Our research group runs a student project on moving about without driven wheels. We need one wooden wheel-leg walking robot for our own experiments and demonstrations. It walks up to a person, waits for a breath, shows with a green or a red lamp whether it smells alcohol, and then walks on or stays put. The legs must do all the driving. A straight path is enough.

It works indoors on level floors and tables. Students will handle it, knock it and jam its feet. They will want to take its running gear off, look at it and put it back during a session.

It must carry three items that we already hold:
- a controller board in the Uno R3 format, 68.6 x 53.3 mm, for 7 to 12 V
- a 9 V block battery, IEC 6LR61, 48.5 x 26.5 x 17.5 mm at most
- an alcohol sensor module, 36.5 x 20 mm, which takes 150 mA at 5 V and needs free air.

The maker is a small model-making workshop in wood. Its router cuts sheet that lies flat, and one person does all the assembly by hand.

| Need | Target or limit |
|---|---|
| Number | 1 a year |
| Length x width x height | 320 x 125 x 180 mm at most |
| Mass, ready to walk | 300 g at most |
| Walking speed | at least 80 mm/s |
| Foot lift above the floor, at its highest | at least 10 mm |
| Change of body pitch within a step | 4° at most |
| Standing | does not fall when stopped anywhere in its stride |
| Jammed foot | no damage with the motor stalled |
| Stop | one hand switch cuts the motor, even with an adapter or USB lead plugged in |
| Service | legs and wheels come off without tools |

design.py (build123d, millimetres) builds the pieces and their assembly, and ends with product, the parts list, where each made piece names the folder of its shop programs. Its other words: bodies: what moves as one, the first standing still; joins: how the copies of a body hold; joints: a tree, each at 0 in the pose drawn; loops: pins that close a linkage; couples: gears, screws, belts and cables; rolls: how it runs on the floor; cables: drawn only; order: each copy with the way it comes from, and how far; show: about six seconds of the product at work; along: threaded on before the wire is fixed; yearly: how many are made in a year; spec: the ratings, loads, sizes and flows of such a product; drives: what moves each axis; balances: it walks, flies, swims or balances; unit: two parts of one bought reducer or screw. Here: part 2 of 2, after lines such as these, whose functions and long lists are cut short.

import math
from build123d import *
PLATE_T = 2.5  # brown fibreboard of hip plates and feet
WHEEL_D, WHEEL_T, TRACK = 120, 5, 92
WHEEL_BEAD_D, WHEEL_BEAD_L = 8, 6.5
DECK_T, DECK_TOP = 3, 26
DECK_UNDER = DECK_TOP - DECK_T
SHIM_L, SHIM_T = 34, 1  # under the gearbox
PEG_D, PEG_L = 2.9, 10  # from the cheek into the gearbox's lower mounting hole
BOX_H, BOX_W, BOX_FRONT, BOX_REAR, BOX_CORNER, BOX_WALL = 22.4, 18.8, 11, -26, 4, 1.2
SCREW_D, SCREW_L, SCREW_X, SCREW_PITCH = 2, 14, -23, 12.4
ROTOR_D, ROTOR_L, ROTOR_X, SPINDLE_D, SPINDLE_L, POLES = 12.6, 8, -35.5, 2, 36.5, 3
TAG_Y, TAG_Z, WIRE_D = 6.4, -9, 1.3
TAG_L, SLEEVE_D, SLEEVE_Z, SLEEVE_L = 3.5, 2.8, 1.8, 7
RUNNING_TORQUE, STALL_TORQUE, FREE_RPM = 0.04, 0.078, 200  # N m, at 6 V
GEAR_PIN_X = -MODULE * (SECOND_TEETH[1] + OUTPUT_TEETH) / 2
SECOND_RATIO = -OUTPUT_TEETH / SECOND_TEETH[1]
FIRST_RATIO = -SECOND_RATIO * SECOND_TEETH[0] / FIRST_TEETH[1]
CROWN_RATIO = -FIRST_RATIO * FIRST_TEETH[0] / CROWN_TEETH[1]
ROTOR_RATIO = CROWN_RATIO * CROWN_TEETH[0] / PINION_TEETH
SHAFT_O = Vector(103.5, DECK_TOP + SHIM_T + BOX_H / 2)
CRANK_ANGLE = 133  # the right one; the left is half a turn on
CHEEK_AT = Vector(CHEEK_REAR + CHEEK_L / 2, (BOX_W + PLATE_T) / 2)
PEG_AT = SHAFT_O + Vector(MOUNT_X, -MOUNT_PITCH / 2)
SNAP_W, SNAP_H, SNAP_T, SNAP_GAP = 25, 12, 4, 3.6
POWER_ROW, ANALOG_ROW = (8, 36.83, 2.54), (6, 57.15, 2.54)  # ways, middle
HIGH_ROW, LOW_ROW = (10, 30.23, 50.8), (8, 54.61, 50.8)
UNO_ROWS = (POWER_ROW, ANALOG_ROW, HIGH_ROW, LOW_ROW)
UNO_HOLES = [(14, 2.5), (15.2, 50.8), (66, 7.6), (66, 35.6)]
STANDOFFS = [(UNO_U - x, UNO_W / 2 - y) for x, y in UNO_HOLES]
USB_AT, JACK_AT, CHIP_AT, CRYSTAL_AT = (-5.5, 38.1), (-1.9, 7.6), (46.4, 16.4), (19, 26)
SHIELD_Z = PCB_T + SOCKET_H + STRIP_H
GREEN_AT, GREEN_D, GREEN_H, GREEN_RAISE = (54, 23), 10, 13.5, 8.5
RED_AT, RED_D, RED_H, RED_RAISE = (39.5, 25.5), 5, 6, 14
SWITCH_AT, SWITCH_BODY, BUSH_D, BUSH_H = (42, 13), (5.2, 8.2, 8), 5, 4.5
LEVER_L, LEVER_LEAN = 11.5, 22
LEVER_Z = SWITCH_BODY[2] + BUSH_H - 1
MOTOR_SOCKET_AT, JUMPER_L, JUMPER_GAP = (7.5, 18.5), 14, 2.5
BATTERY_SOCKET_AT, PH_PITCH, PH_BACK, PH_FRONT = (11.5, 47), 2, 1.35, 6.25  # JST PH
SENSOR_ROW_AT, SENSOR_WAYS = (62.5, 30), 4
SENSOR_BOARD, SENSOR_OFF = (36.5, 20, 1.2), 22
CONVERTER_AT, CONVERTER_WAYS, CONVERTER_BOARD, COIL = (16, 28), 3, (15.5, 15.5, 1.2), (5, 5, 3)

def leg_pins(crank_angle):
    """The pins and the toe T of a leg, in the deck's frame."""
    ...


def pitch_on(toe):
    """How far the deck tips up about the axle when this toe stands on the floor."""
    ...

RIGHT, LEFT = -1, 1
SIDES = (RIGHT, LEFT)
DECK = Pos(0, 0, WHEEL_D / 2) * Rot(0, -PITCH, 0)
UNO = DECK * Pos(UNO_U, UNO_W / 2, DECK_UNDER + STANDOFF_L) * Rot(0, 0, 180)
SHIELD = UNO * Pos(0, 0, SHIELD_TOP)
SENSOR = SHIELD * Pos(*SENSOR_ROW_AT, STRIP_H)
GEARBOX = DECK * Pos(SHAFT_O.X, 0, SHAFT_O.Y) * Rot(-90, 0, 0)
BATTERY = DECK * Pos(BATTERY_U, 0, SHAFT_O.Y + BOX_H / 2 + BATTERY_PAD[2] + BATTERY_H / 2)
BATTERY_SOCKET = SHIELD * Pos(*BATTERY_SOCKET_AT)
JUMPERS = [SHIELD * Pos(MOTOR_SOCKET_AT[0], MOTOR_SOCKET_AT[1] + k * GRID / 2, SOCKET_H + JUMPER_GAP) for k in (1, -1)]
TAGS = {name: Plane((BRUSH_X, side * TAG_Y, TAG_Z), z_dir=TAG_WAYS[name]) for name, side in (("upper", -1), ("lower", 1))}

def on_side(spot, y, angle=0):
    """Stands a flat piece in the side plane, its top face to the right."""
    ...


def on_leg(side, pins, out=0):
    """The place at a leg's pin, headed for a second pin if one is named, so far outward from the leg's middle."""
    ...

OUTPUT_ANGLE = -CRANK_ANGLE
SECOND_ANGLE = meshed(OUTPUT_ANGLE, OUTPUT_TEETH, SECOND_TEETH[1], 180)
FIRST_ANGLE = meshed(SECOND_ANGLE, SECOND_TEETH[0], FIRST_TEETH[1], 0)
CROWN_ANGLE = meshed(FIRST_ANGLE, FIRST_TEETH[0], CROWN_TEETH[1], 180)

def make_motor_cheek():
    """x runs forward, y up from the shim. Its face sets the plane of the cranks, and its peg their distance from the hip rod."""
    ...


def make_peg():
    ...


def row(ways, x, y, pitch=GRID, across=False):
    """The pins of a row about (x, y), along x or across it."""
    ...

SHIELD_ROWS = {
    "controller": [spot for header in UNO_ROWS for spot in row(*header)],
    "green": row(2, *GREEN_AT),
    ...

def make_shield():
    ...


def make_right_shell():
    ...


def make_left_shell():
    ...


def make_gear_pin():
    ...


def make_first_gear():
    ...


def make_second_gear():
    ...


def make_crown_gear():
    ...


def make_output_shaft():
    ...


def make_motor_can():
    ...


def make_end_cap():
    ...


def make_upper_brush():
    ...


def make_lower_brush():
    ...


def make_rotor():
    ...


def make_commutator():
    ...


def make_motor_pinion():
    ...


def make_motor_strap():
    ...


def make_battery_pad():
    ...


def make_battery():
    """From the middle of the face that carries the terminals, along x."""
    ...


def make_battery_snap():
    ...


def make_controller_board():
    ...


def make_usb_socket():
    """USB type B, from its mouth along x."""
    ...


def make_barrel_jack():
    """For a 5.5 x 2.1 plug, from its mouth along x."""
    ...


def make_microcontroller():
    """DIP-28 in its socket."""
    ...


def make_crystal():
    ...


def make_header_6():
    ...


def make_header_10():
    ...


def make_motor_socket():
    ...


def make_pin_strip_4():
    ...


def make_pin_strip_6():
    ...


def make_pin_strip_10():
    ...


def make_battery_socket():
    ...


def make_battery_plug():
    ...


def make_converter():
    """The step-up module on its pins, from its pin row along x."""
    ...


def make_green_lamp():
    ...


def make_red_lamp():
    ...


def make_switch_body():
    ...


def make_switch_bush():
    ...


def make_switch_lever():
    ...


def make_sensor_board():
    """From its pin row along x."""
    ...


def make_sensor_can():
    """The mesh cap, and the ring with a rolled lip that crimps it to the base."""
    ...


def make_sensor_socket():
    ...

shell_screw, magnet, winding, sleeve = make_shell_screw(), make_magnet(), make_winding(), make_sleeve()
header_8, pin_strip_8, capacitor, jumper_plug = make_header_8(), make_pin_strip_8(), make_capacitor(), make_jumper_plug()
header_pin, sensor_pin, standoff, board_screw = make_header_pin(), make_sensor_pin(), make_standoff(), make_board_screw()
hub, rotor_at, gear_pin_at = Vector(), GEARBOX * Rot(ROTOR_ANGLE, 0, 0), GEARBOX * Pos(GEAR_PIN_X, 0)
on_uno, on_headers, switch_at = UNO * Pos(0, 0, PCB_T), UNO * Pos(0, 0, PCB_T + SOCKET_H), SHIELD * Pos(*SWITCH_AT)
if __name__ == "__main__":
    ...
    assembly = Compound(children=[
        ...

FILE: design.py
        on_side(Vector(CHEEK_AT.X, DECK_TOP + SHIM_T), CHEEK_AT.Y) * make_motor_cheek(),  # Motor cheek-1
        on_side(PEG_AT, CHEEK_AT.Y + (PLATE_T - PEG_L) / 2) * make_peg(),  # Peg-1
        GEARBOX * make_right_shell(),  # Right shell-1
        GEARBOX * make_left_shell(),  # Left shell-1
        *[GEARBOX * Pos(*spot, SCREW_L / 2) * shell_screw for spot in row(2, SCREW_X, 0, SCREW_PITCH, True)],  # Shell screw
        GEARBOX * Rot(0, 0, OUTPUT_ANGLE) * make_output_shaft(),  # Output shaft-1
        gear_pin_at * make_gear_pin(),  # Gear pin-1
        gear_pin_at * Rot(0, 0, SECOND_ANGLE) * make_second_gear(),  # Second gear-1
        GEARBOX * Rot(0, 0, FIRST_ANGLE) * make_first_gear(),  # First gear-1
        gear_pin_at * Rot(0, 0, CROWN_ANGLE) * make_crown_gear(),  # Crown gear-1
        GEARBOX * make_motor_can(),  # Motor can-1
        *[GEARBOX * Rot(turn, 0, 0) * magnet for turn in (0, 180)],  # Magnet
        GEARBOX * make_end_cap(),  # End cap-1
        GEARBOX * make_upper_brush(),  # Upper brush-1
        GEARBOX * make_lower_brush(),  # Lower brush-1
        GEARBOX * make_motor_strap(),  # Motor strap-1
        rotor_at * make_rotor(),  # Rotor-1
        *[rotor_at * Rot(360 * k / POLES, 0, 0) * winding for k in range(POLES)],  # Winding
        rotor_at * make_commutator(),  # Commutator-1
        rotor_at * make_motor_pinion(),  # Motor pinion-1
        *[GEARBOX * Location(tag) * sleeve for tag in TAGS.values()],  # Sleeve
        DECK * Pos(SHAFT_O.X + (BOX_REAR + BOX_FRONT - BOX_CORNER) / 2, 0, SHAFT_O.Y + BOX_H / 2) * make_battery_pad(),  # Battery pad-1
        BATTERY * make_battery(),  # Battery-1
        BATTERY * make_battery_snap(),  # Battery snap-1
        *[DECK * Pos(*spot, DECK_UNDER) * standoff for spot in STANDOFFS],  # Standoff
        *[on_uno * Pos(*spot) * board_screw for spot in UNO_HOLES],  # Board screw
        UNO * make_controller_board(),  # Controller board-1
        on_uno * Pos(*USB_AT) * make_usb_socket(),  # USB socket-1
        on_uno * Pos(*JACK_AT) * make_barrel_jack(),  # Barrel jack-1
        on_uno * Pos(*CHIP_AT) * make_microcontroller(),  # Microcontroller-1
        *[on_uno * Pos(*spot) * capacitor for spot in row(2, 21.5, 9, 7)],  # Capacitor
        on_uno * Pos(*CRYSTAL_AT) * make_crystal(),  # Crystal-1
        on_uno * Pos(*ANALOG_ROW[1:]) * make_header_6(),  # Header 6-1
        *[on_uno * Pos(*header[1:]) * header_8 for header in (POWER_ROW, LOW_ROW)],  # Header 8
        on_uno * Pos(*HIGH_ROW[1:]) * make_header_10(),  # Header 10-1
        UNO * Pos(0, 0, SHIELD_Z) * make_shield(),  # Shield-1
        on_headers * Pos(*ANALOG_ROW[1:]) * make_pin_strip_6(),  # Pin strip 6-1
        *[on_headers * Pos(*header[1:]) * pin_strip_8 for header in (POWER_ROW, LOW_ROW)],  # Pin strip 8
        on_headers * Pos(*HIGH_ROW[1:]) * make_pin_strip_10(),  # Pin strip 10-1
        *[on_headers * Pos(*spot) * header_pin for spot in SHIELD_ROWS["controller"]],  # Header pin
        SHIELD * Pos(*GREEN_AT) * make_green_lamp(),  # Green lamp-1
        SHIELD * Pos(*RED_AT) * make_red_lamp(),  # Red lamp-1
        switch_at * make_switch_body(),  # Switch body-1
        switch_at * make_switch_bush(),  # Switch bush-1
        switch_at * Pos(0, 0, LEVER_Z) * Rot(-LEVER_LEAN, 0, 0) * make_switch_lever(),  # Switch lever-1
        SHIELD * Pos(*MOTOR_SOCKET_AT) * Rot(0, 0, 90) * make_motor_socket(),  # Motor socket-1
        *[place * jumper_plug for place in JUMPERS],  # Jumper plug
        BATTERY_SOCKET * make_battery_socket(),  # Battery socket-1
        BATTERY_SOCKET * make_battery_plug(),  # Battery plug-1
        SHIELD * Pos(*CONVERTER_AT) * make_converter(),  # Converter-1
        SHIELD * Pos(*SENSOR_ROW_AT) * Rot(0, 0, 90) * make_pin_strip_4(),  # Pin strip 4-1
        *[SHIELD * Pos(*spot) * sensor_pin for spot in SHIELD_ROWS["sensor"]],  # Sensor pin
        SENSOR * make_sensor_board(),  # Sensor board-1
        SENSOR * Pos(SENSOR_OFF, 0, SENSOR_BOARD[2]) * make_sensor_can(),  # Sensor can-1
        SENSOR * Pos(SENSOR_OFF, 0) * make_sensor_socket(),  # Sensor socket-1
    ])


def point(frame, *at):
    return list((frame * Pos(*at)).position)


def way(frame, *along):
    return list((frame * Pos(*along)).position - frame.position)


def copies(name, *numbers):
    return [f"{name}-{number}" for number in numbers]


def made(name, material, finish):
    return {name: {"folder": name.lower().replace(" ", "_"), "material": material, "finish": finish}}


def bought(unit, parts):
    """The parts of a unit, each with its finish and grams."""
    return {name: {"bought": unit, "finish": finish, "grams": grams} for name, (finish, grams) in parts.items()}


def hinge(name, on, moves, place, axis=(0, 1, 0), **more):
    return {"name": name, "type": "hinge", "on": on, "moves": moves, "at": list(place.position), "axis": list(axis), **more}


def screwed_on(group, bead, insert, side):
    """The steps that glue an insert into its bead, flush with the inner face, and screw both on by hand."""
    return [
        {"group": group, "steps": [{"put": [bead]}, {"put": [insert], "from": [0, side, 0], "travel": 10}]},
        {"put": [f"@{group}"], "from": [0, side, 0], "travel": 10},
    ]


def wheel_steps(side):
    """The inner bead is a loose spacer between the carrier's ear and the wheel."""
    n = SIDES.index(side)
    return [
        *({"put": [copy], "from": [0, side, 0], "travel": 25} for copy in (f"Wheel bead-{2 * n + 1}", f"Wheel-{n + 1}")),
        *screwed_on(f"axle end {n + 1}", f"Wheel bead-{2 * n + 2}", f"Axle insert-{n + 1}", side),
    ]


def leg(side):
    """Bodies, joins, joints, loops and steps of one leg.

    Each pin is glued into its inner stick and inner bead, up to its collar, and is wiped and cured before it meets a plate.
    The leg is then laid up dry, a piece at a time, on the crank pin and the hip rod, which line up the twin sticks.
    The outer beads go on last, with the glue in their bores, so that the pin pushes it away from the leg.
    """
    n, name = SIDES.index(side), "right" if side == RIGHT else "left"
    pins = {"A": f"Crank pin-{n + 1}", **{at: f"Pin-{5 * n + k + 1}" for k, at in enumerate("BCDEF")}}
    beads = {at: copies("Bead", 10 * n + 2 * k + 1, 10 * n + 2 * k + 2) for k, at in enumerate("BCDEF")}
    upper, rear, front = (copies(kind, 2 * n + 1, 2 * n + 2) for kind in ("Upper link", "Rear shin", "Front shin"))
    lower, plate, sole, arm, spacer = (f"{kind}-{n + 1}" for kind in ("Lower link", "Hip plate", "Foot", "Crank", "Crank spacer"))
    ends = {at: [f"End bead-{2 * n + k}", f"Rod insert-{2 * n + k}"] for k, at in enumerate("AP", 1)}
    carried = {"B": upper, "C": front, "D": rear, "E": rear, "F": front}
    pinned = {f"{name} inner {kind}": ats for kind, ats in (("upper link", "B"), ("rear shin", "DE"), ("front shin", "CF"))}
    inner_upper, inner_rear, inner_front = (f"@{group}" for group in pinned)
    outward, inward = [0, side, 0], [0, -side, 0]
    return {
        "crank": [arm, spacer, pins["A"], *ends["A"]],
        "bodies": {
            f"{name} upper link": [*upper, pins["B"], *beads["B"]],
            f"{name} lower link": [lower],
            f"{name} hip plate": [plate],
            f"{name} rear shin": [*rear, pins["D"], pins["E"], *beads["D"], *beads["E"]],
            f"{name} front shin": [*front, pins["C"], pins["F"], *beads["C"], *beads["F"]],
            f"{name} foot": [sole],
        },
        "joins": [
            *([pins[at], other, "glue"] for at, sticks in carried.items() for other in (sticks[0], *beads[at])),
            *([beads[at][1], sticks[1], "glue"] for at, sticks in carried.items()),
            *([*end, "glue"] for end in ends.values()),
            *([pins["A"], other, "glue"] for other in (arm, spacer)),
            [spacer, arm, "glue"],
            [arm, "Output shaft-1", "press"],
            ["Hip rod-1", f"Hip post-{n + 1}", "glue"],  # from the post's inner side, once both end beads have centred the rod
            [f"Hip post-{n + 1}", "Deck-1", "glue"],
        ],
        "joints": [
            hinge(f"{name} upper link", "crank", f"{name} upper link", on_leg(side, "A")),
            hinge(f"{name} lower link", "crank", f"{name} lower link", on_leg(side, "A")),
            hinge(f"{name} hip", "frame", f"{name} hip plate", on_leg(side, "P")),
            hinge(f"{name} shin", "frame", f"{name} rear shin", on_leg(side, "P")),
            hinge(f"{name} knee", f"{name} hip plate", f"{name} front shin", on_leg(side, "C")),
            hinge(f"{name} ankle", f"{name} rear shin", f"{name} foot", on_leg(side, "E")),
        ],
        "loops": [
            {"between": [f"{name} {a}", f"{name} {b}"], "at": list(on_leg(side, at).position), "axis": [0, 1, 0]}
            for a, b, at in (("upper link", "hip plate", "B"), ("lower link", "rear shin", "D"), ("front shin", "foot", "F"))
        ],
        "order": [
            {"put": [f"Bead-{21 + n}"], "from": outward, "travel": 25},
            {"group": f"{name} crank", "steps": [
                {"put": [arm]},
                {"put": [pins["A"]], "from": inward, "travel": 25},
                {"put": [spacer], "from": outward, "travel": 20},
            ]},
            {"put": [f"@{name} crank"], "from": outward, "travel": 25},
            *({"group": group, "steps": [
                {"put": [carried[ats[0]][0]]},
                {"put": [pins[at] for at in ats], "from": outward, "travel": 10},
                {"put": [beads[at][0] for at in ats], "from": inward, "travel": 10},
            ]} for group, ats in pinned.items()),
            *({"put": [piece], "from": outward, "travel": 20} for piece in (inner_upper, inner_rear, lower, plate, sole)),
            {"put": [inner_front], "from": inward, "travel": 12},
            *({"put": [sticks[1]], "from": outward, "travel": 15} for sticks in (upper, rear, front)),
            *(step for at, end in ends.items() for step in screwed_on(f"{name} end bead {at}", *end, side)),
            {"put": [pair[1] for pair in beads.values()], "from": outward, "travel": 10},
        ],
    }


def lead(finish, start, spots, *ends):
    """A wire from one (point, direction), through spots (u, y, height over the deck), to the last ones."""
    between = [["frame", point(DECK * Pos(0, 0, DECK_TOP), *spot)] for spot in spots]
    return {"d": WIRE_D, "finish": finish, "through": [["frame", *start], *between, *(["frame", *end] for end in ends)]}


def battery_lead(finish, k, spots):
    start = point(BATTERY, -SNAP_GAP - SNAP_T / 2, -SNAP_W / 2, k * 0.9), way(DECK, -1, -1.5, 0)
    return lead(finish, start, spots, (point(BATTERY_SOCKET, k * PH_PITCH / 2, PH_FRONT + 2, 2.3), way(BATTERY_SOCKET, 0, -1, 0)))


def motor_lead(jumper, tag, spots):
    """From a jumper plug through a sleeve to the motor's tag."""
    at_tag = GEARBOX * Location(TAGS[tag])
    start = point(jumper, 0, 0, JUMPER_L), way(jumper, 0, 0, 1)
    return lead("black rubber", start, spots, *((point(at_tag, 0, 0, z), way(at_tag, 0, 0, -1)) for z in (SLEEVE_Z + SLEEVE_L, TAG_L)))


def walk(turns, step, seconds):
    """The gait: the lower toe stays where it stands, and the deck rolls on."""
    moves, rolled = [], 0
    for turned in range(step, 360 * turns + 1, step):
        strokes = [[leg_pins(CRANK_ANGLE - phase - turned + back)["T"] for back in (step, 0)] for phase in (0, 180)]
        before, after = max(strokes, key=lambda toes: pitch_on(toes[0]) + pitch_on(toes[1]))
        rolled += before.rotate(Axis.Z, pitch_on(before)).X - after.rotate(Axis.Z, pitch_on(after)).X
        moves.append({"move": {"crank": turned, "roll": round(rolled, 1)}, "seconds": seconds * step / 360, "steady": True})
    return moves


BOTH = [leg(side) for side in SIDES]
UP, AHEAD = way(DECK, 0, 0, 1), way(DECK, 1, 0, 0)
DOWN, BEHIND = way(DECK, 0, 0, -1), way(DECK, -1, 0, 0)
ROTOR_PARTS = ["Rotor-1", *copies("Winding", 1, 2, 3), "Commutator-1", "Motor pinion-1"]
SHELLS = ["Right shell-1", "Left shell-1"]
GEARMOTOR_PARTS = [
    *SHELLS, *copies("Shell screw", 1, 2), "Gear pin-1", "Output shaft-1", "Second gear-1", "First gear-1",
    "Crown gear-1", "Motor can-1", *copies("Magnet", 1, 2), "End cap-1", "Upper brush-1", "Lower brush-1", "Motor strap-1", *ROTOR_PARTS,
]
HEADERS = ["Header 8-1", "Header 6-1", "Header 10-1", "Header 8-2"]
PIN_STRIPS = ["Pin strip 8-1", "Pin strip 6-1", "Pin strip 10-1", "Pin strip 8-2"]
HEADER_OF_PIN = [header for header, (ways, _, _) in zip(HEADERS, UNO_ROWS) for _ in range(ways)]
HEADER_PINS = copies("Header pin", *range(1, len(HEADER_OF_PIN) + 1))
SENSOR_PINS = copies("Sensor pin", *range(1, SENSOR_WAYS + 1))
CONTROLLER_PARTS = ["Controller board-1", "USB socket-1", "Barrel jack-1", "Microcontroller-1", *copies("Capacitor", 1, 2), "Crystal-1", *HEADERS]
STANDOFF_COPIES, BOARD_SCREWS = (copies(name, *range(1, len(UNO_HOLES) + 1)) for name in ("Standoff", "Board screw"))
ON_SHIELD = ["Green lamp-1", "Red lamp-1", "Motor socket-1", "Battery socket-1", "Converter-1"]

product = {
    "name": "Wooden wheel-leg walking robot",
    "yearly": 1,
    "pieces": {
        **made("Deck", "MDF", "MDF"),
        **made("Axle carrier", "MDF", "MDF"),
        **made("Wheel", "MDF", "MDF"),
        **made("Hip plate", "MDF", "walnut"),
        **made("Foot", "MDF", "walnut"),
        **made("Crank spacer", "MDF", "walnut"),
        **made("Crank", "plywood", "walnut"),
        **made("Motor cheek", "MDF", "walnut"),
        **made("Upper link", "maple", "maple"),
        **made("Lower link", "maple", "maple"),
        **made("Rear shin", "maple", "maple"),
        **made("Front shin", "maple", "maple"),
        **made("Hip post", "maple", "maple"),
        **made("Bead", "maple", "maple"),
        **made("End bead", "maple", "maple"),
        **made("Wheel bead", "maple", "maple"),
        **made("Motor shim", "maple", "maple"),
        **made("Pin", "steel C45", "blackened steel"),
        **made("Crank pin", "steel C45", "blackened steel"),
        **made("Hip rod", "steel C45", "blackened steel"),
        **made("Peg", "steel C45", "blackened steel"),
        **made("Axle", "phosphor bronze", "bronze"),  # a dowel this thin snaps at a knock
        **made("Shield", "FR4", "#1c4a4c plastic"),
        **bought("TT gearmotor 3 to 6 V, 150 mA, with 1:48 gearbox and double shaft", {
            "Right shell": ("#e8c80a plastic", 3.2), "Left shell": ("#e8c80a plastic", 3), "Shell screw": ("zinc steel", 0.4),
            "Gear pin": ("steel", 0.4), "Output shaft": ("white plastic", 1.7), "Second gear": ("white plastic", 0.7),
            "First gear": ("white plastic", 0.8), "Crown gear": ("white plastic", 0.4), "Motor can": ("zinc steel", 6.4),
            "Magnet": ("dark grey plastic", 1.9), "End cap": ("black plastic", 1), "Upper brush": ("copper", 0.1),
            "Lower brush": ("copper", 0.1), "Motor strap": ("clear", 0.5), "Rotor": ("steel", 4.2), "Winding": ("copper", 1),
            "Commutator": ("copper", 0.4), "Motor pinion": ("white plastic", 0.1),
        }),
        **bought("Arduino Uno R3 controller, 7 to 12 V", {
            "Controller board": ("#14343c plastic", 13), "USB socket": ("nickel", 3.5), "Barrel jack": ("black plastic", 1.5),
            "Microcontroller": ("black plastic", 3.4), "Capacitor": ("aluminium", 0.3), "Crystal": ("nickel", 0.5),
            "Header 6": ("black plastic", 0.5), "Header 8": ("black plastic", 0.6), "Header 10": ("black plastic", 0.8),
        }),
        **bought("MQ-3 alcohol sensor module 5 V 150 mA", {
            "Sensor board": ("#1c3038 plastic", 2), "Sensor can": ("stainless steel", 3), "Sensor socket": ("black plastic", 2.5),
            "Pin strip 4": ("black plastic", 0.1), "Sensor pin": ("nickel", 0.03),
        }),
        **bought("subminiature toggle switch SPDT 28 V 3 A", {
            "Switch body": ("#a81c2c plastic", 1), "Switch bush": ("nickel", 0.4), "Switch lever": ("chrome", 0.4),
        }),
        **bought("9 V alkaline battery 6LR61", {"Battery": ("#1c1e24 paint", 45)}),
        **bought("9 V battery snap with leads", {"Battery snap": ("black plastic", 2)}),
        **bought("JST PH socket S2B-PH-K, 2 A", {"Battery socket": ("white plastic", 0.2)}),
        **bought("JST PH plug PHR-2, 2 A", {"Battery plug": ("white plastic", 0.1)}),
        **bought("step-up converter module 3 to 12 V, 0.5 A, with 7.5 V output", {"Converter": ("#14343c plastic", 2)}),
        **bought("socket strip 1 x 2, 2.54 pitch, 3 A", {"Motor socket": ("dark grey plastic", 0.2)}),
        **bought("jumper plug 1 x 1, 2.54 pitch, 3 A", {"Jumper plug": ("black plastic", 0.2)}),
        **bought("pin strips 2.54 pitch, 3 A, for an Uno shield", {
            "Pin strip 6": ("black plastic", 0.1), "Pin strip 8": ("black plastic", 0.15), "Pin strip 10": ("black plastic", 0.2),
            "Header pin": ("nickel", 0.04),
        }),
        **bought("green LED 10 mm, 2.1 V 20 mA", {"Green lamp": ("#2f9f7c plastic", 1)}),
        **bought("red flat-top LED 5 mm, 2 V 20 mA", {"Red lamp": ("#f0483c plastic", 0.3)}),
        **bought("heat-shrink sleeve 2.4", {"Sleeve": ("#d8404a plastic", 0.1)}),
        **bought("reusable double-sided gel tape pad 28 x 16 x 1", {"Battery pad": ("#6a5238 plastic", 0.4)}),
        "Rod insert": {"bought": "INSERT M1.6x4"},
        "Axle insert": {"bought": "INSERT M2x6"},
        "Standoff": {"bought": "STANDOFF M2.5x6", "finish": "blackened steel"},
        "Board screw": {"bought": "ISO4762 M2.5x6", "finish": "blackened steel"},
    },
    "bodies": {
        "frame": ["Deck-1"],
        "right wheel": ["Wheel-1"],
        "left wheel": ["Wheel-2"],
        "crank": ["Output shaft-1", *(copy for one in BOTH for copy in one["crank"])],
        "second gear": ["Second gear-1"],
        "first gear": ["First gear-1"],
        "crown gear": ["Crown gear-1"],
        "rotor": ROTOR_PARTS,
        "switch lever": ["Switch lever-1"],
        **{name: body for one in BOTH for name, body in one["bodies"].items()},
    },
    # White glue on wood, epoxy on metal. The outer bead of a wheel and the two end beads of a leg are screwed on
    # with a low-strength thread locker, so that each wheel and leg comes off by itself.
    "joins": [
        *([other, "Deck-1", "glue"] for other in ("Axle carrier-1", "Motor shim-1", "Motor cheek-1", *STANDOFF_COPIES)),
        ["Axle-1", "Axle carrier-1", "glue"],
        *([f"Axle insert-{n}", f"Wheel bead-{2 * n}", "glue"] for n in (1, 2)),
        *(join for one in BOTH for join in one["joins"]),
        ["Peg-1", "Motor cheek-1", "glue"],
        # Peg, cheek and shim locate the gearbox and bear its load. Hot-melt, run along its foot once it is home,
        # only keeps it on the peg, and lets go under a hot-air gun when the gearmotor is changed.
        *(["Motor shim-1", shell, "glue"] for shell in SHELLS),
        *(["Battery pad-1", other, "glue"] for other in ("Battery-1", *SHELLS)),
        *([part, "Shield-1", "solder"] for part in (*HEADER_PINS, *SENSOR_PINS, *ON_SHIELD, "Switch body-1")),
        *([pin, "Sensor board-1", "solder"] for pin in SENSOR_PINS),
        *([pin, header, "press"] for pin, header in zip(HEADER_PINS, HEADER_OF_PIN)),
        *([plug, "Motor socket-1", "press"] for plug in copies("Jumper plug", 1, 2)),
        ["Battery plug-1", "Battery socket-1", "press"],
        ["Battery snap-1", "Battery-1", "press"],
        ["Sleeve-1", "Upper brush-1", "crimp"],
        ["Sleeve-2", "Lower brush-1", "crimp"],
    ],
    "joints": [
        hinge("crank", "frame", "crank", GEARBOX),
        hinge("second gear", "frame", "second gear", GEARBOX * Pos(GEAR_PIN_X, 0)),
        hinge("first gear", "frame", "first gear", GEARBOX),
        hinge("crown gear", "frame", "crown gear", GEARBOX * Pos(GEAR_PIN_X, 0)),
        hinge("rotor", "frame", "rotor", GEARBOX * Pos(ROTOR_X, 0), AHEAD),
        *(joint for one in BOTH for joint in one["joints"]),
        hinge("right wheel", "frame", "right wheel", on_side(Vector(), RIGHT * TRACK / 2)),
        hinge("left wheel", "frame", "left wheel", on_side(Vector(), LEFT * TRACK / 2)),
        # the switch's own over-centre spring holds its lever
        hinge("power", "frame", "switch lever", SHIELD * Pos(*SWITCH_AT, LEVER_Z), BEHIND,
              range=[0, 2 * LEVER_LEAN], holds_by=["Switch lever-1", "Switch bush-1"]),
    ],
    "loops": [loop for one in BOTH for loop in one["loops"]],
    "couples": [
        {"follows": "second gear", "drive": "crank", "ratio": SECOND_RATIO, "between": ["Second gear-1", "Output shaft-1"], "unit": True},
        {"follows": "first gear", "drive": "second gear", "ratio": FIRST_RATIO / SECOND_RATIO, "between": ["First gear-1", "Second gear-1"], "unit": True},
        {"follows": "crown gear", "drive": "first gear", "ratio": CROWN_RATIO / FIRST_RATIO, "between": ["Crown gear-1", "First gear-1"], "unit": True},
        {"follows": "rotor", "drive": "crown gear", "ratio": -ROTOR_RATIO / CROWN_RATIO, "between": ["Motor pinion-1", "Crown gear-1"], "unit": True},
    ],
    # the gearmotor's own ratings at 6 V; a stride asks 0.008 N m at most
    "drives": [{"joint": "crank", "by": ["Motor can-1", "Rotor-1"], "rated": RUNNING_TORQUE, "peak": STALL_TORQUE, "speed": 6 * FREE_RPM, "brake": False}],
    "balances": True,  # it walks and lifts its feet, but always stands on both wheels and a toe
    "rolls": {"along": [1, 0, 0], "wheels": [["right wheel", "Wheel-1"], ["left wheel", "Wheel-2"]]},
    # Rails
    #   9 V, 0.15 A walking and 0.3 A at a start or stall: battery (2 ohm when fresh), snap, red and black leads, keyed plug,
    #     1.1 A resettable fuse, a MOSFET that blocks a reversed battery, toggle switch, 220 uF. It is the motor's only
    #     supply, so the switch is the stop, whatever is plugged into the controller.
    #   VIN, 0.06 A, or 0.21 A while the heater is on: from the 9 V rail through the 7.5 V step-up converter and then a
    #     Schottky diode, with 220 uF of its own. The diode keeps an adapter or USB off converter, motor and battery.
    #     7.2 V at least; on a half-used battery (7.8 V, 3.5 ohm) the diode alone would leave 7 V walking and 6.5 V stalled.
    #     There the converter draws 0.07 A, or 0.25 A with the heater on. The controller's regulator holds down to 6 V.
    #   5 V: that regulator, through the pin strips, for the lamps and the sensor's heater. Pin D2 switches the heater by a
    #     MOSFET, and has it on only while the robot stands and waits for a breath.
    # Motor (4 ohm; 0.22 A walking, 0.66 A stalled), two black leads: MOSFET with a flyback diode, pulsed from D9 at 31 kHz,
    #   so that winding and capacitor smooth the current; 40% (3 V, 80 rpm) to start and walk, two thirds at most.
    #   Pin A1 reads its current at a 0.2 ohm shunt, against the 1.1 V reference, and the controller stops it after half a
    #   second over 0.4 A. Behind that, a resettable fuse in the motor's own lead holds 0.3 A and trips at 0.6 A.
    # Sensor: A0, through its pin strip. Lamps: green on D4, red on D7. There is no brake and no encoder.
    "cables": [
        battery_lead("#d0283c plastic", 1, [(55, -19, 34.5), (46, -25, 33), (40, -30, 27), (39, -31, 16), (34, -31, 6.5), (25, -31, 3.5), (16, -33, 4), (11, -38, 10.5), (14, -36.5, 17.5)]),
        battery_lead("black rubber", -1, [(55, -18.5, 30), (47, -24, 23.5), (40, -28.5, 14), (33, -29, 8.5), (25, -30, 6), (18, -33, 6.5), (15, -38, 12), (17, -36, 17.5)]),
        motor_lead(JUMPERS[0], "upper", [(24, 4, 48), (30, -1, 49.5), (37, -8, 40.5), (44, -14, 30.5)]),
        motor_lead(JUMPERS[1], "lower", [(23.5, 9.5, 44), (29, 8.5, 43), (36, 6, 37), (39.5, 3, 27), (40, 0, 15), (42, -6, 5)]),
    ],
    "order": [
        {"put": ["Deck-1"]},
        {"put": ["Axle carrier-1"], "from": DOWN, "travel": 10},
        {"put": STANDOFF_COPIES, "from": UP, "travel": 10},
        {"put": copies("Hip post", 1, 2), "from": UP, "travel": 10},
        {"put": ["Hip rod-1"], "from": [0, RIGHT, 0], "travel": 60},
        {"put": ["Motor shim-1"], "from": UP, "travel": 10},
        {"group": "cheek", "steps": [{"put": ["Motor cheek-1"]}, {"put": ["Peg-1"], "from": [0, RIGHT, 0], "travel": 10}]},
        {"put": ["@cheek"], "from": UP, "travel": 10},
        {"put": GEARMOTOR_PARTS, "path": [[0, RIGHT * PEG_L, 0], way(DECK, 0, 0, 30)]},
        *({"put": [f"Sleeve-{n + 1}"], "from": way(GEARBOX * Location(tag), 0, 0, 1), "travel": 2.5} for n, tag in enumerate(TAGS.values())),
        *(step for one in BOTH for step in one["order"]),
        {"put": CONTROLLER_PARTS, "from": UP, "travel": 30},  # with its program loaded, as the motor stands before its USB socket
        {"put": BOARD_SCREWS, "from": UP, "travel": 20},
        {"group": "shield", "steps": [
            {"put": ["Shield-1"]},
            {"put": PIN_STRIPS + HEADER_PINS, "from": DOWN, "travel": 10},
            {"put": ["Sensor board-1", "Sensor can-1", "Sensor socket-1", "Pin strip 4-1", *SENSOR_PINS], "from": UP, "travel": 15},
            {"put": ON_SHIELD, "from": UP, "travel": 10},
            {"put": ["Switch body-1", "Switch bush-1", "Switch lever-1"], "from": UP, "travel": 20},
        ]},
        {"put": ["@shield"], "from": UP, "travel": 30},
        {"put": copies("Jumper plug", 1), "from": UP, "travel": 20},
        {"put": copies("Jumper plug", 2), "from": UP, "travel": 30},
        {"put": ["Battery pad-1"], "from": UP, "travel": 30},
        {"put": ["Battery-1"], "from": UP, "travel": 30},
        {"put": ["Battery snap-1"], "from": BEHIND, "travel": 10},
        {"put": ["Battery plug-1"], "from": [0, RIGHT, 0], "travel": 10},
        # the axle goes into its groove with its wheels on, so that the carrier's ears centre it
        {"group": "axle", "steps": [{"put": ["Axle-1"]}, *(step for side in SIDES for step in wheel_steps(side))]},
        {"put": ["@axle"], "path": [way(DECK, WHEEL_BEAD_D, 0, 0), way(DECK, 0, 0, -WHEEL_D)]},
    ],
    "show": [{"light": True, "seconds": 0.5}, *walk(turns=3, step=20, seconds=1.7), {"move": {"power": 2 * LEVER_LEAN}, "seconds": 0.4}],
    "spec": {
        "grams": 254,
        "volts": 9,
        "loads": [{"joint": "crank", "newton_metres": STALL_TORQUE}, *({"on": foot, "newtons": 2.5, "way": [0, 0, 1]} for foot in copies("Foot", 1, 2))],
    },
}
